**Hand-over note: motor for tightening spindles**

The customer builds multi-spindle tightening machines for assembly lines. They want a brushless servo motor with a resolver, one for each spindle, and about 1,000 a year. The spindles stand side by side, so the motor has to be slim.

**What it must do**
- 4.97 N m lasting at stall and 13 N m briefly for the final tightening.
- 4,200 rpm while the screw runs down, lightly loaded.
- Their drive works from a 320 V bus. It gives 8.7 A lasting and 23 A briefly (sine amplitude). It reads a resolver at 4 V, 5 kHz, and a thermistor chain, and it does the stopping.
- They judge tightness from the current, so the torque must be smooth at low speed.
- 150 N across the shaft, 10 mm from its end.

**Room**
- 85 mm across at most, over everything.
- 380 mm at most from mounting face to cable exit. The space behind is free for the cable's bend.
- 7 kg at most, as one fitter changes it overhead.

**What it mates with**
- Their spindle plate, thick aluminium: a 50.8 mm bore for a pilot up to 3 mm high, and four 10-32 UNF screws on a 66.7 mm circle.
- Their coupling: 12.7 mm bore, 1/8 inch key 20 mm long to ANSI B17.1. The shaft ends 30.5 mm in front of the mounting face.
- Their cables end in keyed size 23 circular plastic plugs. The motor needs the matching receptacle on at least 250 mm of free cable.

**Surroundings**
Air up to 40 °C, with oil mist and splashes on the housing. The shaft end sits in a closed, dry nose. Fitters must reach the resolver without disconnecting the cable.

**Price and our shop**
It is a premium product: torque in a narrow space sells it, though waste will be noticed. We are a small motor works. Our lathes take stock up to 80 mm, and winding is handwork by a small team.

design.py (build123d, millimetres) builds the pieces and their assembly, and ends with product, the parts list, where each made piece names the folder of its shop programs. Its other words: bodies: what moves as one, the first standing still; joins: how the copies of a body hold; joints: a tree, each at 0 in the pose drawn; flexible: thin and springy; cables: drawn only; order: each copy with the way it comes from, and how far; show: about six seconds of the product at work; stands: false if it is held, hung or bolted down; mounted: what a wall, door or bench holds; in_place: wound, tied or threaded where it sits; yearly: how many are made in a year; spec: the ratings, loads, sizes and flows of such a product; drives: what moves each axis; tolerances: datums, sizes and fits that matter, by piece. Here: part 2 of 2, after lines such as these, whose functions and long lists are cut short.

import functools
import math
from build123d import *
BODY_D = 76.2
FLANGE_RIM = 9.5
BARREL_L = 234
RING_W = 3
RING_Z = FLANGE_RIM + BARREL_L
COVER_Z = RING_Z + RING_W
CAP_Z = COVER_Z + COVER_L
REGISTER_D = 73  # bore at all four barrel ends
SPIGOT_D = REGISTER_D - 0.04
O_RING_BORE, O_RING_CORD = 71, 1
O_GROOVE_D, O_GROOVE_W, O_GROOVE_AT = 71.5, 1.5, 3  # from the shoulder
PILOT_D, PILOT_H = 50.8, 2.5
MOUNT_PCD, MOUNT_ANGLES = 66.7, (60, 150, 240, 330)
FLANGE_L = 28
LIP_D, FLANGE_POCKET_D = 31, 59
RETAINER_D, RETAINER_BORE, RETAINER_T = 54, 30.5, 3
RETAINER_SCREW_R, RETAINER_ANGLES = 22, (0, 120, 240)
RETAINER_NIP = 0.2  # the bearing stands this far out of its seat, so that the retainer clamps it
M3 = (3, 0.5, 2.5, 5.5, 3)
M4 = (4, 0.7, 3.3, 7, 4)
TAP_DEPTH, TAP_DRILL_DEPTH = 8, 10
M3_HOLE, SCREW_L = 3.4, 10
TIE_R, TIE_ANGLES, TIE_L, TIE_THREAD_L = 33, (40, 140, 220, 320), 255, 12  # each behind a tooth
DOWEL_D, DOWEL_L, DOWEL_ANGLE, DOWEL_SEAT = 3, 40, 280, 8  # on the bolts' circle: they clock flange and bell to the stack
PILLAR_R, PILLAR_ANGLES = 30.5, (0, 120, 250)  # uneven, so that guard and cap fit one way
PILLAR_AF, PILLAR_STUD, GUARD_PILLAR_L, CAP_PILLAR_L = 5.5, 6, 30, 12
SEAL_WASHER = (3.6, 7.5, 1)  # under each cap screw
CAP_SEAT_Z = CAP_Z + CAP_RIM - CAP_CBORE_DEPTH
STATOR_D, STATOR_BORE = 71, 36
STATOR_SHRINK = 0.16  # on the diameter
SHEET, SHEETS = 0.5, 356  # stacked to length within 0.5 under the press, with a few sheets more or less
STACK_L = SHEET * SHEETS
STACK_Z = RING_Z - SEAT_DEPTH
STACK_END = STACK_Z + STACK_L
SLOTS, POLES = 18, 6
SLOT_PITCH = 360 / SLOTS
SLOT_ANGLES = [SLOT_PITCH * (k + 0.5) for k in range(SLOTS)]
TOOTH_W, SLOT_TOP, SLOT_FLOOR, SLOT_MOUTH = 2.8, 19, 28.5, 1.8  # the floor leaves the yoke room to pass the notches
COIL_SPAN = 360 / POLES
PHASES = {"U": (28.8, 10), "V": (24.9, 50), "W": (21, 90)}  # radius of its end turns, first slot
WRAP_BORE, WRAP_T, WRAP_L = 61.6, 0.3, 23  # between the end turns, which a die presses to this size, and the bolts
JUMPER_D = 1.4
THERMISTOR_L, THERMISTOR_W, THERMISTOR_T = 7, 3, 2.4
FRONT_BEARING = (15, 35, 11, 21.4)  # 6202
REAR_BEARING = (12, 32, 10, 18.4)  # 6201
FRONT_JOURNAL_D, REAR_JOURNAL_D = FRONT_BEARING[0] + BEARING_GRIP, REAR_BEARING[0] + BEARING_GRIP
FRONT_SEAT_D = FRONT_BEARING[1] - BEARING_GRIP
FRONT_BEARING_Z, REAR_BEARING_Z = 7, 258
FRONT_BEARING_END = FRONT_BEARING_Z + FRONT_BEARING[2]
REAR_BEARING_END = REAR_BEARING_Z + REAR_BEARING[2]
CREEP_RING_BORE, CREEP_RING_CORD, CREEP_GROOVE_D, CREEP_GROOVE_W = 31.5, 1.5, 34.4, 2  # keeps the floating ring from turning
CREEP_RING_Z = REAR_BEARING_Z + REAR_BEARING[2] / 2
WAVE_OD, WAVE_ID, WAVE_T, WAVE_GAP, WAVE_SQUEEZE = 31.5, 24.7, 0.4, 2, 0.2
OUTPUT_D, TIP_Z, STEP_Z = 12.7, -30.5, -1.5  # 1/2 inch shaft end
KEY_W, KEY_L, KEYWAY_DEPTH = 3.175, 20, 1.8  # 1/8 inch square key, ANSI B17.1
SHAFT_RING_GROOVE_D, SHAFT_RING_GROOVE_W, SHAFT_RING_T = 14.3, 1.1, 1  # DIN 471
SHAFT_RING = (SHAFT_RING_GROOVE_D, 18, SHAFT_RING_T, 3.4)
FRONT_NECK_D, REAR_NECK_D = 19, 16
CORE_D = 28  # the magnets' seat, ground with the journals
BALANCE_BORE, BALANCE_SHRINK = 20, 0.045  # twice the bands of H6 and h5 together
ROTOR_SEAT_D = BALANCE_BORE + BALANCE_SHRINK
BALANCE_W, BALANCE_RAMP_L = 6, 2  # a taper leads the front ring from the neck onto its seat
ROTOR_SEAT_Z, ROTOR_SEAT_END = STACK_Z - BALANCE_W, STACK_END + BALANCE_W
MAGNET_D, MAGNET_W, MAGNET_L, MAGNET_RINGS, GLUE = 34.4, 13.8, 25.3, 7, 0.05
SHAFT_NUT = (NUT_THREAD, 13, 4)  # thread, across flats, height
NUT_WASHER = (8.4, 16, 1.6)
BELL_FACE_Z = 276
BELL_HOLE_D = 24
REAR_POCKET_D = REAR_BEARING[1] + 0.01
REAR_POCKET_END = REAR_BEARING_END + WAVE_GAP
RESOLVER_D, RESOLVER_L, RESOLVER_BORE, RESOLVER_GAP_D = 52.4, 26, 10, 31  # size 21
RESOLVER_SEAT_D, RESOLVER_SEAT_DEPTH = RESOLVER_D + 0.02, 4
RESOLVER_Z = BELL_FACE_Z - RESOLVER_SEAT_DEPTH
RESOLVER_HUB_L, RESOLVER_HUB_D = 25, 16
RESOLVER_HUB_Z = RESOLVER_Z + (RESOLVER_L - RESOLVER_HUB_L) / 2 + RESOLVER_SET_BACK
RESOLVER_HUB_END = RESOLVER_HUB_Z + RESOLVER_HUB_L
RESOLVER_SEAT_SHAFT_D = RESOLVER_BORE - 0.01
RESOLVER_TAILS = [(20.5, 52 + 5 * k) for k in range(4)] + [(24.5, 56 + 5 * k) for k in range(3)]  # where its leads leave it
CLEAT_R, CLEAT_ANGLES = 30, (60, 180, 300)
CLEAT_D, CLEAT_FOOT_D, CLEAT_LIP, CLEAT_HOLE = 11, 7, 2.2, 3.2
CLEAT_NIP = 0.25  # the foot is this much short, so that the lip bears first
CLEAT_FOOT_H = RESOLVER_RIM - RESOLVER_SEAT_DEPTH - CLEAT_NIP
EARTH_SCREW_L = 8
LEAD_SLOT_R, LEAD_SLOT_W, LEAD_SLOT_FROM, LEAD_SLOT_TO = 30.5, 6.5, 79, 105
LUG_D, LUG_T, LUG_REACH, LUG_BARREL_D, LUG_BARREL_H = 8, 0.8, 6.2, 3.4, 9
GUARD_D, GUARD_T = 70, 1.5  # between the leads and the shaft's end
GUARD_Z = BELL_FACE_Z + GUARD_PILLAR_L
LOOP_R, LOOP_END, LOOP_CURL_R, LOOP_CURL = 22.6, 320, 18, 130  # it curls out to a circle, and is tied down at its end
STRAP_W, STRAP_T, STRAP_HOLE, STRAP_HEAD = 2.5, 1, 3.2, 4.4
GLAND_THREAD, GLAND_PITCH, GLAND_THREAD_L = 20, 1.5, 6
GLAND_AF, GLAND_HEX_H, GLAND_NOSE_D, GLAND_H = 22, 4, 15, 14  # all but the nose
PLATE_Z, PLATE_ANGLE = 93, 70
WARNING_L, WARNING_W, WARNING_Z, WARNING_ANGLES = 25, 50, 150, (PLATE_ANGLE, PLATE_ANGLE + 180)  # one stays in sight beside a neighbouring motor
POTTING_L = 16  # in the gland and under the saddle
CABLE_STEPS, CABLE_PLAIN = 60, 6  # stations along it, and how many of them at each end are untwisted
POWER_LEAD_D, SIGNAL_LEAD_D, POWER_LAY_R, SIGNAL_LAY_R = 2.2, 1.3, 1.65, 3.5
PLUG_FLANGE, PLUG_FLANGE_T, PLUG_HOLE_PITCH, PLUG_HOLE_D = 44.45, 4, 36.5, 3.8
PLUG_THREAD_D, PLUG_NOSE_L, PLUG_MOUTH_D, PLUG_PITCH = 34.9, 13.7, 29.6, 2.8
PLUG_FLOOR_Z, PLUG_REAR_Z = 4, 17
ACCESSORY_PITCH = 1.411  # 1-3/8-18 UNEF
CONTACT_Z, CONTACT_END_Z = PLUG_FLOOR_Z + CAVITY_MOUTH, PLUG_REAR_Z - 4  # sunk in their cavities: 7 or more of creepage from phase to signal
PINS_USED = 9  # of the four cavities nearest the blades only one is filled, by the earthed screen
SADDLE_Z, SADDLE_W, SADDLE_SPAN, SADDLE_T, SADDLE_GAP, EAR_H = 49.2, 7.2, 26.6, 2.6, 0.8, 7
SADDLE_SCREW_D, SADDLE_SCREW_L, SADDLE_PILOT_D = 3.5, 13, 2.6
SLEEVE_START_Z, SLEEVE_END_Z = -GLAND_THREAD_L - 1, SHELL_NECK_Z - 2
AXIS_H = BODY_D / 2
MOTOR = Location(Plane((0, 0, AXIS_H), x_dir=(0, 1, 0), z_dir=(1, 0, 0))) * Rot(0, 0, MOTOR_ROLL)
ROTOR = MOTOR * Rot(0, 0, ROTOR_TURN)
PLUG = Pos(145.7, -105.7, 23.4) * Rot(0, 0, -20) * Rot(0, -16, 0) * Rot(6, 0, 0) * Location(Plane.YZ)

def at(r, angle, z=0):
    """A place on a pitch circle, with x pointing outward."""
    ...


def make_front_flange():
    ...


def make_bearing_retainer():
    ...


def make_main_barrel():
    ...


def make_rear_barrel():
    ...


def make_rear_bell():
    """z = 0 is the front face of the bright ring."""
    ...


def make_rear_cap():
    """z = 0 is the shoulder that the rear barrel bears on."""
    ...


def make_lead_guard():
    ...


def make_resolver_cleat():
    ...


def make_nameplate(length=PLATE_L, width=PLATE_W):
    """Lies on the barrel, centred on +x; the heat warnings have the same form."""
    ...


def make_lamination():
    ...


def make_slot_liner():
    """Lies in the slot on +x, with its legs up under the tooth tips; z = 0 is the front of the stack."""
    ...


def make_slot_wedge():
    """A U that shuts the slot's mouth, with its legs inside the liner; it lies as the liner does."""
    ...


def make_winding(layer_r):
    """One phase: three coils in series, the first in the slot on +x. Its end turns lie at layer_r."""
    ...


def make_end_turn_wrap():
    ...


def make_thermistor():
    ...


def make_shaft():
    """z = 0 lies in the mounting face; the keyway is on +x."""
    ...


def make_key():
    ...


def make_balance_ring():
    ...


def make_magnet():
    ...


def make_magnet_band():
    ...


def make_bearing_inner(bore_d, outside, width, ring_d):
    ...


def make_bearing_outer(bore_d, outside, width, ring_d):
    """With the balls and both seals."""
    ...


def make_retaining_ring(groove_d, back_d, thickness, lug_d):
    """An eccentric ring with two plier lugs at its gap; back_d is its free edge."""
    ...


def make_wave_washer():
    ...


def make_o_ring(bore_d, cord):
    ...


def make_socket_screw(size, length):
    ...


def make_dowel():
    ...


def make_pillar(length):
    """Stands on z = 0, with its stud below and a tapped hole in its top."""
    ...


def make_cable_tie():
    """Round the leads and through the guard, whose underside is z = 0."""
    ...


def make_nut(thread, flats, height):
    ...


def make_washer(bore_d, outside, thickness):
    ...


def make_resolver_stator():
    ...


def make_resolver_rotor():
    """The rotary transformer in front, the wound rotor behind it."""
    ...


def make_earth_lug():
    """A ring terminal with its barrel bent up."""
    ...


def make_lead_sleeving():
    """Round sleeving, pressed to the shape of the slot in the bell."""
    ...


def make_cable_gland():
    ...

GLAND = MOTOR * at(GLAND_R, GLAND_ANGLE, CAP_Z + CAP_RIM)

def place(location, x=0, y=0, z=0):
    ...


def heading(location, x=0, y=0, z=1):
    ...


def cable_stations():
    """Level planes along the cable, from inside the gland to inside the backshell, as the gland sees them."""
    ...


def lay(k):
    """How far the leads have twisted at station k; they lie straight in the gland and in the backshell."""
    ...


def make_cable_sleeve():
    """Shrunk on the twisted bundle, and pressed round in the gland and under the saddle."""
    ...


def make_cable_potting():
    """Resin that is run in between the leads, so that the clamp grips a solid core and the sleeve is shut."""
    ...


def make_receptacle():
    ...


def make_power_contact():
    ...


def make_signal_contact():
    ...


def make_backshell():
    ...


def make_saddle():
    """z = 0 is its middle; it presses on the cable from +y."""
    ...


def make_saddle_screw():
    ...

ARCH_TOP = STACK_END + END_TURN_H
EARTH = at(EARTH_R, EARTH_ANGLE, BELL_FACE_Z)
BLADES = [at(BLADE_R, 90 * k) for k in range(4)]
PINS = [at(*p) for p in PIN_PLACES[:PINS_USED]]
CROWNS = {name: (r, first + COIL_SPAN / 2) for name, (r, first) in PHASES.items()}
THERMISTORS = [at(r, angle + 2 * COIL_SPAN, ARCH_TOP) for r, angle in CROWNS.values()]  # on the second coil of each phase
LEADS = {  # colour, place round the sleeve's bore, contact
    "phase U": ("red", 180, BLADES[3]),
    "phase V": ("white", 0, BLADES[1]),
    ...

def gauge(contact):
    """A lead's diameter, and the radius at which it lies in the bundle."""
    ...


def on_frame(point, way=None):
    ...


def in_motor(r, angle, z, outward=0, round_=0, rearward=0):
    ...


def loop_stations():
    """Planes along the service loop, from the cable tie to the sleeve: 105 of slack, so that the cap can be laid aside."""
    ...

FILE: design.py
def over_guard(r, angle, tied, d):
    """Up through the guard's window at r and angle, and round to the lead's place under the cable tie."""
    spot = place(MOTOR.inverse(), *tied)
    tied_r, bend = math.hypot(spot.X, spot.Y), 4.5 * d
    first, clear = angle - math.degrees(bend / r), min(r, LOOP_R + SIGNAL_LAY_R - POWER_LEAD_D / 2)
    way = [in_motor(r, angle, spot.Z - bend, rearward=1), in_motor(r - 0.1 * (r - clear), first, spot.Z, -0.04 * (r - clear), -1)]
    if first > 40:
        way.append(in_motor((r + 2 * clear) / 3, first / 2, spot.Z, -0.03 * (r - clear), -1))
    return [*way, in_motor((clear + 2 * tied_r) / 3, -8, spot.Z, 0.04 * (tied_r - clear), -1)]


def lead(colour, start, riser, angle, contact):
    """A wire from its start in the motor, round the service loop and through the sleeve, to its contact."""
    d, r = gauge(contact)
    loop = [on_frame(place(s * at(r, angle)), heading(s)) for s in loop_stations()]
    stations = [GLAND * s * at(r, angle + lay(k)) for k, s in enumerate(cable_stations())]
    run = [on_frame(stations[k].position, stations[min(k + 1, CABLE_STEPS)].position - stations[max(k - 1, 0)].position) for k in range(0, CABLE_STEPS + 1, 2)]
    end = [on_frame(place(PLUG * contact, z=z), -heading(PLUG)) for z in (PLUG_REAR_Z + 1, CONTACT_END_Z)]
    return {"d": d, "finish": colour + " plastic", "through": [*start, *over_guard(*riser, loop[0][1], d), *loop, *run, *end]}


def beside_resolver(way, r, angle):
    """That way to the slot in the bell, and on along the wall of the rear barrel."""
    return [*way, *(in_motor(r, angle, z, rearward=1) for z in (REAR_BEARING_Z + 5, RESOLVER_Z + RESOLVER_L))], (r, angle)


def bead_end(bead, end, way, side=0):
    spot = MOTOR * bead
    return on_frame(place(spot, side, end * THERMISTOR_L / 2, THERMISTOR_T / 2), heading(spot, 0, way, 0))


def lead_starts():
    """Where each wire begins in the motor, and where it rises through the guard."""
    lead_z, high_z, inner, outer = ARCH_TOP + POWER_LEAD_D / 4, WRAP_L + STACK_END + 1.6, LEAD_SLOT_R - 1.2, LEAD_SLOT_R + 1.8
    lug = MOTOR * EARTH * Pos(0, LUG_REACH, LUG_BARREL_H)
    power = [
        beside_resolver([in_motor(*CROWNS["U"], lead_z, 0, 1, 0.15), in_motor(inner + 0.5, 64, lead_z + 1.6, 0.15, 1, 0.1)], outer - 0.4, 87),
        beside_resolver([in_motor(PHASES["V"][0], 70, lead_z, 0.4, 1), in_motor(inner - 0.8, 85, lead_z + 1.7, 0.35, 0.7, 0.55)], inner, 93),
        beside_resolver([in_motor(PHASES["W"][0], 130, lead_z, 0.7, -0.7), in_motor(inner - 0.8, 107, lead_z + 1.7, 0.4, -0.7, 0.55)], inner, 99),
        ([on_frame(lug.position, heading(MOTOR))], (LOOP_R + 5, 40)),
    ]
    resolver = [([in_motor(*tail, RESOLVER_Z + RESOLVER_L, rearward=1)], tail) for tail in RESOLVER_TAILS]
    back = [in_motor(r, angle, high_z, 0.08, -1) for r, angle in ((22, 205), (24, 175), (26.5, 145))]
    thermistors = [
        beside_resolver([bead_end(THERMISTORS[0], -1, -1), in_motor(29.5, 135, high_z - 0.5, 0.1, -1), in_motor(outer, 112, high_z, 0.1, -1)], outer, 103),
        beside_resolver([bead_end(THERMISTORS[2], -1, -1, -0.7), *back, in_motor(outer - 1, 109, high_z, 0.3, -1)], outer, 99),
    ]
    return power + resolver + thermistors


def wiring():
    cables = [lead(colour, *start, angle, contact) for start, (colour, angle, contact) in zip(lead_starts(), LEADS.values())]
    for a, b, side in zip(THERMISTORS, THERMISTORS[1:], (0, 0.7)):  # in series
        cables.append({"d": SIGNAL_LEAD_D, "finish": "yellow plastic", "through": [bead_end(a, 1, 1), bead_end(b, -1, 1, side)]})
    star = [(r, angle - 2 * COIL_SPAN) for r, angle in CROWNS.values()]
    for a, b in zip(star, star[1:]):  # the star point, in glass sleeving
        spots = (a, [(p + q) / 2 for p, q in zip(a, b)], b)
        cables.append({"d": JUMPER_D, "finish": "white plastic", "through": [in_motor(*p, ARCH_TOP + JUMPER_D * lift, -0.2, 1) for p, lift in zip(spots, (0.3, 0.8, 0.3))]})
    return cables


# ================================================================ assembly
MAGNET_PLACES = [Rot(0, 0, 360 / POLES * pole + SLOT_PITCH * ring / MAGNET_RINGS) * Pos(0, 0, STACK_Z + STACK_L * (ring + 0.5) / MAGNET_RINGS)
                 for ring in range(MAGNET_RINGS) for pole in range(POLES)]  # skewed in steps by one slot pitch
O_RING_MIDDLE = O_GROOVE_AT + O_GROOVE_W / 2
O_RING_PLACES = [FLANGE_RIM + O_RING_MIDDLE, RING_Z - O_RING_MIDDLE, COVER_Z + O_RING_MIDDLE, CAP_Z - O_RING_MIDDLE]
POTTINGS = [GLAND * cable_stations()[0] * Pos(0, 0, GLAND_H - SLEEVE_START_Z - POTTING_L - 1), GLAND * cable_stations()[-1] * Pos(0, 0, -POTTING_L)]
CLEAT_TOP = BELL_FACE_Z + CLEAT_NIP + CLEAT_FOOT_H + CLEAT_LIP

if __name__ == "__main__":
    lamination, liner, wedge, magnet = make_lamination(), make_slot_liner(), make_slot_wedge(), make_magnet()
    balance_ring, o_ring, cleat = make_balance_ring(), make_o_ring(O_RING_BORE, O_RING_CORD), make_resolver_cleat()
    tie_bolt, screw, dowel, seal_washer = make_socket_screw(M3, TIE_L), make_socket_screw(M3, SCREW_L), make_dowel(), make_washer(*SEAL_WASHER)
    guard_pillar, cap_pillar = make_pillar(GUARD_PILLAR_L), make_pillar(CAP_PILLAR_L)
    wrap, thermistor, potting = make_end_turn_wrap(), make_thermistor(), make_cable_potting()
    warning = make_nameplate(WARNING_L, WARNING_W)
    blade, pin, saddle_screw = make_power_contact(), make_signal_contact(), make_saddle_screw()
    winding = {name: MOTOR * at(0, first, STACK_Z) * make_winding(r) for name, (r, first) in PHASES.items()}
    assembly = Compound(children=[
        MOTOR * make_front_flange(),  # Front flange-1
        MOTOR * Pos(0, 0, FLANGE_RIM) * make_main_barrel(),  # Main barrel-1
        MOTOR * Pos(0, 0, RING_Z) * make_rear_bell(),  # Rear bell-1
        MOTOR * Pos(0, 0, COVER_Z) * make_rear_barrel(),  # Rear barrel-1
        MOTOR * Pos(0, 0, CAP_Z) * make_rear_cap(),  # Rear cap-1
        MOTOR * at(0, PLATE_ANGLE, PLATE_Z) * make_nameplate(),  # Nameplate-1
        *[MOTOR * at(0, a, WARNING_Z) * warning for a in WARNING_ANGLES],  # Heat warning
        *[MOTOR * Pos(0, 0, z) * o_ring for z in O_RING_PLACES],  # Barrel seal
        *[MOTOR * at(TIE_R, a, BELL_FACE_Z) * tie_bolt for a in TIE_ANGLES],  # Tie bolt, thread lock
        *[MOTOR * at(TIE_R, DOWEL_ANGLE, z) * dowel for z in (FLANGE_L - DOWEL_SEAT, REAR_BEARING_Z + DOWEL_SEAT - DOWEL_L)],  # Clocking dowel
        *[MOTOR * at(PILLAR_R, a, BELL_FACE_Z) * guard_pillar for a in PILLAR_ANGLES],  # Guard pillar, thread lock
        MOTOR * Pos(0, 0, GUARD_Z) * make_lead_guard(),  # Lead guard-1
        MOTOR * at(LOOP_R, LOOP_END, GUARD_Z) * make_cable_tie(),  # Cable tie-1
        *[MOTOR * at(PILLAR_R, a, GUARD_Z + GUARD_T) * cap_pillar for a in PILLAR_ANGLES],  # Cap pillar, thread lock
        *[MOTOR * at(PILLAR_R, a, CAP_SEAT_Z) * seal_washer for a in PILLAR_ANGLES],  # Sealing washer
        *[MOTOR * at(PILLAR_R, a, CAP_SEAT_Z + SEAL_WASHER[2]) * screw for a in PILLAR_ANGLES],  # Cap screw
        *[MOTOR * Pos(0, 0, STACK_Z + k * SHEET) * lamination for k in range(SHEETS)],  # Stator lamination
        *[MOTOR * at(0, a, STACK_Z) * liner for a in SLOT_ANGLES],  # Slot liner
        *[MOTOR * at(0, a, STACK_Z) * wedge for a in SLOT_ANGLES],  # Slot wedge
        winding["U"],  # Stator winding U-1
        winding["V"],  # Stator winding V-1
        winding["W"],  # Stator winding W-1
        *[MOTOR * Pos(0, 0, z) * wrap for z in (STACK_Z - WRAP_L, STACK_END)],  # End turn wrap
        *[MOTOR * spot * thermistor for spot in THERMISTORS],  # Winding thermistor
        ROTOR * make_shaft(),  # Shaft-1
        ROTOR * Pos(OUTPUT_D / 2 - KEYWAY_DEPTH, 0, TIP_Z) * make_key(),  # Shaft key-1
        *[ROTOR * Pos(0, 0, z) * balance_ring for z in (ROTOR_SEAT_Z, STACK_END)],  # Balance ring
        *[ROTOR * spot * magnet for spot in MAGNET_PLACES],  # Rotor magnet
        ROTOR * Pos(0, 0, STACK_Z) * make_magnet_band(),  # Magnet band-1
        ROTOR * Pos(0, 0, FRONT_BEARING_Z) * make_bearing_inner(*FRONT_BEARING),  # Front bearing inner-1
        MOTOR * Pos(0, 0, FRONT_BEARING_Z) * make_bearing_outer(*FRONT_BEARING),  # Front bearing outer-1
        ROTOR * Pos(0, 0, REAR_BEARING_Z) * make_bearing_inner(*REAR_BEARING),  # Rear bearing inner-1
        MOTOR * Pos(0, 0, REAR_BEARING_Z) * make_bearing_outer(*REAR_BEARING),  # Rear bearing outer-1
        MOTOR * Pos(0, 0, CREEP_RING_Z) * make_o_ring(CREEP_RING_BORE, CREEP_RING_CORD),  # Bearing O-ring-1
        MOTOR * Pos(0, 0, FRONT_BEARING_END) * make_bearing_retainer(),  # Bearing retainer-1
        *[MOTOR * at(RETAINER_SCREW_R, a, FRONT_BEARING_END + RETAINER_T) * screw for a in RETAINER_ANGLES],  # Retainer screw, thread lock
        ROTOR * Pos(0, 0, FRONT_BEARING_Z - SHAFT_RING_T) * make_retaining_ring(*SHAFT_RING),  # Shaft circlip-1
        MOTOR * Pos(0, 0, REAR_BEARING_END - WAVE_SQUEEZE / 2) * make_wave_washer(),  # Wave washer-1
        MOTOR * Pos(0, 0, RESOLVER_Z) * make_resolver_stator(),  # Resolver stator-1
        ROTOR * Pos(0, 0, RESOLVER_HUB_Z) * make_resolver_rotor(),  # Resolver rotor-1
        ROTOR * Pos(0, 0, RESOLVER_HUB_END) * make_washer(*NUT_WASHER),  # Shaft washer-1
        ROTOR * Pos(0, 0, RESOLVER_HUB_END + NUT_WASHER[2]) * make_nut(*SHAFT_NUT),  # Shaft nut, thread lock-1
        *[MOTOR * at(CLEAT_R, a, BELL_FACE_Z + CLEAT_NIP) * cleat for a in CLEAT_ANGLES],  # Resolver cleat
        *[MOTOR * at(CLEAT_R, a, CLEAT_TOP) * screw for a in CLEAT_ANGLES],  # Cleat screw, thread lock
        MOTOR * EARTH * make_earth_lug(),  # Earth lug-1
        MOTOR * EARTH * Pos(0, 0, LUG_T) * make_socket_screw(M4, EARTH_SCREW_L),  # Earth screw-1
        MOTOR * Pos(0, 0, REAR_BEARING_Z) * make_lead_sleeving(),  # Lead sleeving-1
        GLAND * make_cable_gland(),  # Cable gland-1
        GLAND * make_cable_sleeve(),  # Cable sleeve-1
        *[spot * potting for spot in POTTINGS],  # Cable potting
        PLUG * make_receptacle(),  # Receptacle-1
        *[PLUG * spot * blade for spot in BLADES],  # Power contact
        *[PLUG * spot * pin for spot in PINS],  # Signal contact
        PLUG * make_backshell(),  # Backshell-1
        PLUG * Pos(0, 0, SADDLE_Z) * make_saddle(),  # Cable saddle-1
        *[PLUG * Pos(x, SADDLE_GAP + SADDLE_T, SADDLE_Z) * Rot(-90, 0, 0) * saddle_screw for x in (-SADDLE_SPAN / 2, SADDLE_SPAN / 2)],  # Saddle screw
    ])


def copies(name, count):
    return [f"{name}-{k + 1}" for k in range(count)]


def put(names, way, travel, **more):
    return {"put": [names] if isinstance(names, str) else names, "from": [round(v, 4) for v in way], "travel": travel, **more}


def band(d, z, size, **more):
    return {"at": [d / 2, 0, z], "size": size, **more}


def level(d, z, place):
    return {"at": [d / 2, 0, z], "place": place}


def pillar(length):
    return {"bought": f"hexagon pillar M3 x {length}, male and female, {PILLAR_AF} across flats", "material": "free-cutting steel 11SMnPb30", "finish": "zinc steel", "grams": round(0.19 * length, 1),
            "threads": [{"male": True, "d": M3[0], "pitch": M3[1], "from": [0, 0, 0], "to": [0, 0, -PILLAR_STUD]},
                        {"male": False, "d": M3[0], "pitch": M3[1], "from": [0, 0, length], "to": [0, 0, length - TAP_DEPTH]}]}


def bearing(size, finish, grams):
    return {"bought": f"deep-groove ball bearing {size}-2RS/C3, FKM seals, polyurea grease for 170 C", "material": "bearing steel 100Cr6", "finish": finish, "grams": grams}


def sealed_spigot(shoulder, way, **more):
    return [band(SPIGOT_D, shoulder + way, "h7", **more), band(O_GROOVE_D, shoulder + way * O_RING_MIDDLE, "h9")]


GENERAL = "ISO 2768-mK"
FRONT, REAR = -heading(MOTOR), heading(MOTOR)
LAMINATIONS, LINERS, WEDGES = copies("Stator lamination", SHEETS), copies("Slot liner", SLOTS), copies("Slot wedge", SLOTS)
MAGNETS, CONTACTS = copies("Rotor magnet", POLES * MAGNET_RINGS), copies("Power contact", 4) + copies("Signal contact", PINS_USED)
WINDINGS, FIRST_SLOTS = [f"Stator winding {name}-1" for name in PHASES], [SLOT_ANGLES.index(first) % 3 for _, first in PHASES.values()]
RATED_TORQUE, PEAK_TORQUE, RATED_RPM = 4.97, 13, 4200
ALUMINIUM = "aluminium 6061-T6"
PAPER = "aramid paper"  # calendered, class H (180 C)
WIRE = {"bought": "enamelled copper wire 0.9 mm, class 200, 3 x 25 turns, 0.93 ohm", "material": "copper", "finish": "copper", "grams": 205}
RESOLVER = "frameless resolver, size 21, single speed, 4 V 5 kHz"
RECEPTACLE = "circular plastic connector (CPC) receptacle, size 23, keyed, with 4 power contacts 35 A and 9 signal contacts 13 A"  # the contacts are sold loose

product = {
    "name": "Brushless servo motor with resolver",
    "yearly": 1000,
    "pieces": {
        "Front flange": {"folder": "front_flange", "material": ALUMINIUM, "finish": "aluminium"},
        "Main barrel": {"folder": "main_barrel", "material": ALUMINIUM, "finish": "black paint"},
        "Rear bell": {"folder": "rear_bell", "material": ALUMINIUM, "finish": "aluminium"},
        "Rear barrel": {"folder": "rear_barrel", "material": ALUMINIUM, "finish": "black paint"},
        "Rear cap": {"folder": "rear_cap", "material": ALUMINIUM, "finish": "aluminium"},
        "Nameplate": {"folder": "nameplate", "material": "PET", "finish": "#d6c3a5 plastic"},  # flat self-adhesive film that takes its curve on the barrel
        "Stator lamination": {"folder": "stator_lamination", "material": "electrical steel M400-50A", "finish": "steel"},
        "Slot liner": {"folder": "slot_liner", "material": PAPER, "finish": "#eee8d5 plastic", "flexible": True},  # pinched to go in, it springs open against the teeth
        "Shaft": {"folder": "shaft", "material": "steel C45", "finish": "steel"},
        "Bearing retainer": {"folder": "bearing_retainer", "material": "structural steel S355", "finish": "zinc steel"},
        "Lead guard": {"folder": "lead_guard", "material": "phenolic laminate", "finish": "#8a5a2b plastic"},  # on glass cloth, for 155 C
        "Balance ring": {"folder": "balance_ring", "material": "brass C360", "finish": "brass"},
        "Resolver cleat": {"folder": "resolver_cleat", "material": "stainless steel 303", "finish": "stainless steel"},
        **{name[:-2]: WIRE for name in WINDINGS},  # only the wire is bought: the coils are wound here and drawn into the slots
        "Winding thermistor": {"bought": "PTC thermistor 150 C, DIN 44082, insulated bead for 2.5 kV, one of a set of three", "finish": "black plastic", "grams": 0.3},
        "Slot wedge": {"bought": "formed slot wedge of aramid paper 0.25, class H, 4 x 4 U, cut to 184", "finish": "#eee8d5 plastic", "grams": 0.5},  # winders' stock, sold by the length
        "End turn wrap": {"bought": "aramid paper tape 0.15 x 23, class H, wound in two turns", "finish": "#eee8d5 plastic", "grams": 1.3},
        "Rotor magnet": {"bought": "samarium-cobalt Sm2Co17 arc magnet 34.4 x 28.1 x 13.8 x 25.3", "finish": "nickel", "grams": 9.5},  # magnetised after bonding, north and south by turns
        "Magnet band": {"bought": "aramid roving tape in epoxy, wound 0.4 thick", "finish": "#b89a30 plastic", "grams": 8},  # cured, then ground to 35 within 0.05 between the shaft's centres
        "Shaft key": {"bought": "parallel key 1/8 x 1/8 x 20, ANSI B17.1", "material": "steel C45", "finish": "steel", "grams": 1.5},
        "Front bearing inner": bearing(6202, "steel", 12),
        "Front bearing outer": bearing(6202, "blackened steel", 33),
        "Rear bearing inner": bearing(6201, "steel", 10),
        "Rear bearing outer": bearing(6201, "blackened steel", 27),
        "Bearing O-ring": {"bought": f"ORING {CREEP_RING_BORE}x{CREEP_RING_CORD}", "material": "rubber FKM"},
        "Shaft circlip": {"bought": "circlip DIN 471 15 x 1", "material": "spring steel", "finish": "blackened steel", "grams": 0.7, "flexible": True},
        "Wave washer": {"bought": "wave spring for a 32 bore, 24.7 x 31.5 x 0.4, free height 3.8, 89 N at 2", "material": "spring steel", "finish": "blackened steel", "grams": 1, "flexible": True},
        "Resolver stator": {"bought": RESOLVER, "material": "stainless steel 303", "finish": "stainless steel", "grams": 200},  # iron and copper in a shell
        "Resolver rotor": {"bought": RESOLVER, "material": "stainless steel 303", "finish": "steel", "grams": 80},  # iron and copper on a hub
        "Shaft washer": {"bought": "ISO7089 M8"},
        "Shaft nut, thread lock": {"bought": "ISO4035 M8x1"},  # with this fine pitch it is sold as ISO 8675
        "Barrel seal": {"bought": f"ORING {O_RING_BORE}x{O_RING_CORD}", "material": "rubber FKM"},
        # 1400 N each: the flange holds 42 N m on the barrel. The thread lock is put into the flange's holes.
        "Tie bolt, thread lock": {"bought": f"motor through bolt M3 x {TIE_L}, socket head, plain shank, class 10.9", "material": "alloy steel 42CrMo4", "finish": "blackened steel", "grams": 14.6,
                                  "threads": [{"male": True, "d": M3[0], "pitch": M3[1], "from": [0, 0, TIE_THREAD_L - TIE_L], "to": [0, 0, -TIE_L]}]},
        "Clocking dowel": {"bought": f"ISO2338 {DOWEL_D}x{DOWEL_L}"},  # this long it is sold as DIN 7
        "Guard pillar, thread lock": pillar(GUARD_PILLAR_L),
        "Cap pillar, thread lock": pillar(CAP_PILLAR_L),
        **{name: {"bought": f"ISO4762 M3x{SCREW_L}"} for name in ("Cap screw", "Cleat screw, thread lock", "Retainer screw, thread lock")},
        "Cable tie": {"bought": f"cable tie {STRAP_W} x 100, heat-stabilised for 150 C", "finish": "black plastic", "grams": 0.3, "flexible": True},
        "Sealing washer": {"bought": "bonded seal M3, 3.6 x 7.5 x 1, with FKM lip", "material": "stainless steel 304", "finish": "stainless steel", "grams": 0.2},
        "Lead sleeving": {"bought": "silicone glass sleeving 14 x 0.4, class H, 19 long", "finish": "#eee8d5 plastic", "grams": 0.5},
        "Earth screw": {"bought": f"ISO4762 M4x{EARTH_SCREW_L}"},
        "Earth lug": {"bought": "serrated ring terminal M4, angled, 1.5 mm2", "material": "copper", "finish": "tin", "grams": 1},
        "Cable gland": {"bought": "cable gland M20 x 1.5 with FKM sealing ring, low profile, for 10 to 13 mm and 130 C", "material": "PA6-GF30", "finish": "#8a8274 plastic", "grams": 6,
                        "threads": [{"male": True, "d": GLAND_THREAD, "pitch": GLAND_PITCH, "from": [0, 0, 0], "to": [0, 0, -GLAND_THREAD_L]}]},
        "Cable sleeve": {"bought": "adhesive-lined heat-shrink cable sleeve 19 / 6, 330 long", "material": "rubber CR", "finish": "#4a4547 rubber", "grams": 25},
        "Cable potting": {"bought": "epoxy potting resin for 155 C", "finish": "black plastic", "grams": 0.6},
        "Receptacle": {"bought": RECEPTACLE, "material": "PA6-GF30 V0", "finish": "black plastic", "grams": 24,
                       "threads": [{"male": True, "d": PLUG_THREAD_D, "pitch": ACCESSORY_PITCH, "from": [0, 0, PLUG_FLANGE_T], "to": [0, 0, PLUG_REAR_Z]}]},
        "Power contact": {"bought": RECEPTACLE, "material": "copper", "finish": "gold", "grams": 2},
        "Signal contact": {"bought": RECEPTACLE, "material": "brass C260", "finish": "gold", "grams": 0.4},
        "Backshell": {"bought": "CPC cable clamp shell, size 23", "material": "PA6-GF30 V0", "finish": "black plastic", "grams": 17,
                      "threads": [{"male": False, "d": PLUG_THREAD_D, "pitch": ACCESSORY_PITCH, "from": [0, 0, PLUG_FLANGE_T], "to": [0, 0, PLUG_REAR_Z + 1]}]},
        "Cable saddle": {"bought": "CPC clamping insert, size 23", "material": "PA6-GF30 V0", "finish": "black plastic", "grams": 1.2},
        "Saddle screw": {"bought": f"TAPPING {SADDLE_SCREW_D}x{SADDLE_SCREW_L}", "finish": "zinc steel"},
        "Heat warning": {"bought": f"self-adhesive label {WARNING_W} x {WARNING_L}, hot-surface sign ISO 7010 W017 and the words HOT - LET COOL BEFORE TOUCHING, for 150 C", "material": "PET", "finish": "yellow plastic", "grams": 0.3},
    },
    "bodies": {
        "frame": ["Front flange-1"],
        "rotor": ["Shaft-1", "Shaft key-1", *copies("Balance ring", 2), *MAGNETS, "Magnet band-1", "Front bearing inner-1",
                  "Rear bearing inner-1", "Shaft circlip-1", "Resolver rotor-1", "Shaft washer-1", "Shaft nut, thread lock-1"],
    },
    "joins": [
        *[[a, b, "glue"] for a, b in zip(LAMINATIONS, LAMINATIONS[1:])],  # bonding varnish, baked under pressure
        *[[name, "Main barrel-1", "press"] for name in LAMINATIONS],  # the barrel is shrunk on at 180 C, when it has 0.09 of play or more
        *[[name, LAMINATIONS[SHEETS // 2], "glue"] for name in LINERS],  # impregnating varnish bonds each liner to every lamination
        *[[winding, name, "glue"] for winding, first in zip(WINDINGS, FIRST_SLOTS) for name in (LINERS + WEDGES)[first::3]],
        *[[name, winding, "glue"] for name, winding in zip(copies("Winding thermistor", 3), WINDINGS)],  # laced on, then impregnated
        *[[name, WINDINGS[0], "glue"] for name in copies("End turn wrap", 2)],
        ["Clocking dowel-1", "Front flange-1", "press"],
        ["Clocking dowel-2", "Rear bell-1", "press"],
        ["Cable tie-1", "Lead guard-1", "tie"],
        ["Lead sleeving-1", "Rear bell-1", "glue"],
        *[[name, "Shaft-1", "press"] for name in ("Balance ring-1", "Balance ring-2", "Front bearing inner-1", "Rear bearing inner-1", "Shaft key-1")],
        *[[name, "Shaft-1", "glue"] for name in MAGNETS],
        *[["Magnet band-1", name, "glue"] for name in MAGNETS + copies("Balance ring", 2)],
        ["Front bearing outer-1", "Front flange-1", "press"],  # a transition fit, clamped between the lip and the retainer
        ["Shaft circlip-1", "Shaft-1", "snap"],
        ["Nameplate-1", "Main barrel-1", "glue"],
        *[[name, "Main barrel-1", "glue"] for name in copies("Heat warning", 2)],
        *[[name, "Cable sleeve-1", "glue"] for name in copies("Cable potting", 2)],
        ["Cable sleeve-1", "Cable gland-1", "clamp"],
        ["Cable sleeve-1", "Backshell-1", "clamp"],  # by the saddle and its two screws
    ],
    "joints": [{"name": "shaft", "type": "hinge", "on": "frame", "moves": "rotor", "at": [0, 0, AXIS_H], "axis": [1, 0, 0]}],
    # All three windings act on the magnets that the shaft carries, and the rated torque is that at stall
    "drives": [{"joint": "shaft", "by": [WINDINGS[0], "Shaft-1"], "rated": RATED_TORQUE, "peak": PEAK_TORQUE, "speed": RATED_RPM * 6, "brake": False}],

    # Supply: three phases from an outside drive on a 320 V bus, 8.7 A lasting and 23 A peak, and 4 V 5 kHz, 30 mA, for the resolver.
    # Windings U, V, W (star): red, white, black leads of 1.3 mm2 to three power contacts; earth: green lead from the lug on the rear bell to the fourth.
    # Resolver: excitation, cosine and sine pairs and their screen to seven signal contacts, for the drive's resolver input.
    # Thermistors: one on each phase, in series, by a white pair to two signal contacts; the drive trips at 150 C, 30 under the insulation's class.
    # Fuses, the timed limit on peak current and the stop button belong to the drive.
    "cables": wiring(),
    "order": [
        {"group": "stator", "steps": [
            {"put": LAMINATIONS[:1]},
            *[put(name, REAR, 2) for name in LAMINATIONS[1:]],  # on an expanding mandrel, on which the stack is baked and then ground outside
            put(LINERS, REAR, STACK_L + 10),
            # a phase's wedges are pushed in with its coils, and then its end turns are formed
            *[step for name, first in zip(WINDINGS, FIRST_SLOTS) for step in (put(WEDGES[first::3], FRONT, STACK_L + 30), {"put": [name], "in_place": "wound"})],
            put(copies("Winding thermistor", 3), REAR, 10),
            *[{"put": [name], "in_place": "wound"} for name in copies("End turn wrap", 2)],
        ]},
        {"group": "rotor", "steps": [
            {"put": ["Shaft-1"]},  # the rings go on hot, each from its own end
            put("Balance ring-1", FRONT, 90),
            put("Balance ring-2", REAR, 75),
            *[put(name, heading(ROTOR * spot, 1, 0, 0), 15) for name, spot in zip(MAGNETS, MAGNET_PLACES)],
            {"put": ["Magnet band-1"], "in_place": "wound"},  # then it is ground, and the rotor is balanced to G2.5 by drilling the rings
            put(["Rear bearing inner-1", "Rear bearing outer-1"], REAR, 55),
        ]},
        {"group": "drive end", "steps": [
            {"put": ["Front flange-1"]},
            put("Barrel seal-1", REAR, 20),
            put(["Front bearing inner-1", "Front bearing outer-1"], REAR, 25),
            put("Bearing retainer-1", REAR, 15),
            put(copies("Retainer screw, thread lock", 3), REAR, 20),
            put("Clocking dowel-1", REAR, 15),
            put("@rotor", REAR, 65),
            put("Shaft circlip-1", FRONT, 45),
        ]},
        {"group": "bell", "steps": [
            {"put": ["Rear bell-1"]},
            put("Barrel seal-2", FRONT, 10),
            put("Barrel seal-3", REAR, 35),
            put("Lead sleeving-1", REAR, 25),
            put("Clocking dowel-2", FRONT, 35),
            put("Wave washer-1", FRONT, 40),
            put("Bearing O-ring-1", FRONT, 35),
        ]},
        {"group": "cap", "steps": [
            {"put": ["Rear cap-1"]},
            put("Barrel seal-4", FRONT, 20),
            put("Cable gland-1", REAR, 15),
            {"put": ["Cable sleeve-1"], "in_place": "threaded"},  # on the twisted leads, beside the motor; it is shrunk and potted before the gland is tightened
            *[{"put": [name], "in_place": "poured"} for name in copies("Cable potting", 2)],
        ]},
        {"put": ["Main barrel-1"]},
        put("@stator", REAR, 215),
        put("@drive end", FRONT, 305),  # flange and bell are turned until their dowels enter the stack, before their O-rings bite
        put("@bell", REAR, 85),
        put(copies("Tie bolt, thread lock", 4), REAR, TIE_L + 5),
        put(copies("Guard pillar, thread lock", 3), REAR, 35),
        put(["Resolver rotor-1", "Resolver stator-1"], REAR, 40),
        put("Shaft washer-1", REAR, 15),
        put("Shaft nut, thread lock-1", REAR, 15),
        *[put(name, heading(MOTOR * at(0, a), 1, 0, 0), 15) for name, a in zip(copies("Resolver cleat", 3), CLEAT_ANGLES)],
        put(copies("Cleat screw, thread lock", 3), REAR, 35),
        put("Earth lug-1", REAR, 35),
        put("Earth screw-1", REAR, 40),
        put("Lead guard-1", REAR, 10),
        put(copies("Cap pillar, thread lock", 3), REAR, 15),
        {"put": ["Cable tie-1"], "in_place": "tied"},
        put("Rear barrel-1", REAR, 80),
        put("@cap", REAR, 25),
        put(copies("Sealing washer", 3), REAR, 10),
        put(copies("Cap screw", 3), REAR, SCREW_L + 10),
        put("Backshell-1", -heading(PLUG), 25),
        put(["Receptacle-1", *CONTACTS], -heading(PLUG), 25),  # the contacts are crimped on and latched in from behind, then the backshell is screwed home
        put("Cable saddle-1", heading(PLUG, 0, 1, 0), 25),
        put(copies("Saddle screw", 2), heading(PLUG, 0, 1, 0), 25),
        put("Shaft key-1", heading(ROTOR, 1, 0, 0), 10),
        put("Nameplate-1", heading(MOTOR * at(0, PLATE_ANGLE), 1, 0, 0), 30),
        *[put(name, heading(MOTOR * at(0, a), 1, 0, 0), 30) for name, a in zip(copies("Heat warning", 2), WARNING_ANGLES)],
    ],
    "show": [
        {"move": {"shaft": 90}, "seconds": 0.7},
        {"move": {"shaft": 180}, "seconds": 0.7},
        {"move": {"shaft": 360}, "seconds": 0.8},
        {"move": {"shaft": 1440}, "seconds": 2, "steady": True},
        {"move": {"shaft": 0}, "seconds": 2},
    ],
    "tolerances": {
        "Shaft": {"general": GENERAL, "datums": [[FRONT_NECK_D / 2 - 1, 0, FRONT_BEARING_END], [FRONT_JOURNAL_D / 2, 0, FRONT_BEARING_END - 3]], "features": [
            band(FRONT_JOURNAL_D, FRONT_BEARING_END - 3, "h5", ra=0.4),
            band(REAR_JOURNAL_D, REAR_BEARING_Z + 3, "h5", position=0.015, ra=0.4),
            band(-OUTPUT_D, STEP_Z - 3, "h6", position=0.025, ra=0.8),
            band(CORE_D, STACK_Z + STACK_L / 2, "h7", position=0.02),
            band(RESOLVER_SEAT_SHAFT_D, RESOLVER_HUB_Z + RESOLVER_HUB_L / 2, "h6", position=0.015),
            *[band(ROTOR_SEAT_D, z, "h5") for z in (STACK_Z - BALANCE_W / 2, STACK_END + BALANCE_W / 2)],
            level(SHAFT_RING_GROOVE_D + 0.3, FRONT_BEARING_Z - SHAFT_RING_GROOVE_W, 0.04),
            level(REAR_NECK_D - 2, REAR_BEARING_Z, 0.1),
            level(RESOLVER_BORE + 0.7, RESOLVER_HUB_Z, 0.1)]},
        "Balance ring": {"general": GENERAL, "features": [band(BALANCE_BORE, BALANCE_W / 2, "H6")]},
        "Stator lamination": {"general": "ISO 2768-fH", "datums": [[SLOT_FLOOR + 2, 0, 0], [STATOR_BORE / 2, 0, SHEET / 2]], "features": [
            band(STATOR_D + STATOR_SHRINK, SHEET / 2, "h6", position=0.05),  # ground on the bonded stack, from the mandrel in its bore
            band(STATOR_BORE, SHEET / 2, "H10")]},
        "Front flange": {"general": GENERAL, "datums": [[MOUNT_PCD / 2, 0, 0], [PILOT_D / 2, 0, -1]], "features": [
            band(PILOT_D, -1, "h7"),
            band(FRONT_SEAT_D, FRONT_BEARING_END - 3, "H7", position=0.04, ra=0.8),
            level(LIP_D + 2, FRONT_BEARING_Z, 0.03),
            level(BODY_D - 1, FLANGE_RIM, 0.05),
            level(FLANGE_POCKET_D - 4, FRONT_BEARING_END - RETAINER_NIP, 0.03),
            *sealed_spigot(FLANGE_RIM, 1, position=0.04)]},
        "Main barrel": {"general": GENERAL, "datums": [[AXIS_H - 0.5, 0, 0], [STATOR_D / 2, 0, BARREL_L / 2]], "features": [
            band(STATOR_D, BARREL_L / 2, "H7"),
            *[band(REGISTER_D, z, "H8", position=0.05) for z in (O_RING_MIDDLE, BARREL_L - O_RING_MIDDLE)],
            level(BODY_D - 1, BARREL_L, 0.1)]},
        "Rear bell": {"general": GENERAL, "datums": [[AXIS_H - 0.5, 0, 0], [SPIGOT_D / 2, 0, -1]], "features": [
            band(REAR_POCKET_D, REAR_BEARING_END - RING_Z, "H7", position=0.03, ra=0.8),
            band(CREEP_GROOVE_D, CREEP_RING_Z - RING_Z, "H9"),
            band(RESOLVER_SEAT_D, RESOLVER_Z - RING_Z + 1, "H7", position=0.03),
            level(BELL_HOLE_D + 4, REAR_POCKET_END - RING_Z, 0.1),
            level(BELL_HOLE_D + 4, RESOLVER_Z - RING_Z, 0.05),
            level(RESOLVER_SEAT_D + 3, BELL_FACE_Z - RING_Z, 0.05),
            *sealed_spigot(0, -1), *sealed_spigot(RING_W, 1)]},
        "Rear barrel": {"general": GENERAL, "features": [band(REGISTER_D, O_RING_MIDDLE, "H8")]},
        "Rear cap": {"general": GENERAL, "features": sealed_spigot(0, -1)},
        "Resolver cleat": {"general": "ISO 2768-fH"},
    },
    "stands": False,
    "mounted": ["Front flange-1"],
    "spec": {
        "grams": 6000,
        "volts": 320,
        "rpm": RATED_RPM,
        "loads": [{"joint": "shaft", "newton_metres": PEAK_TORQUE}, {"on": "Shaft-1", "newtons": 150, "way": [0, 0, -1], "at": [TIP_Z + KEY_L / 2, 0, AXIS_H]}],
        "mates": [["Front flange-1", f"PCD {MOUNT_PCD}"]],
    },
}
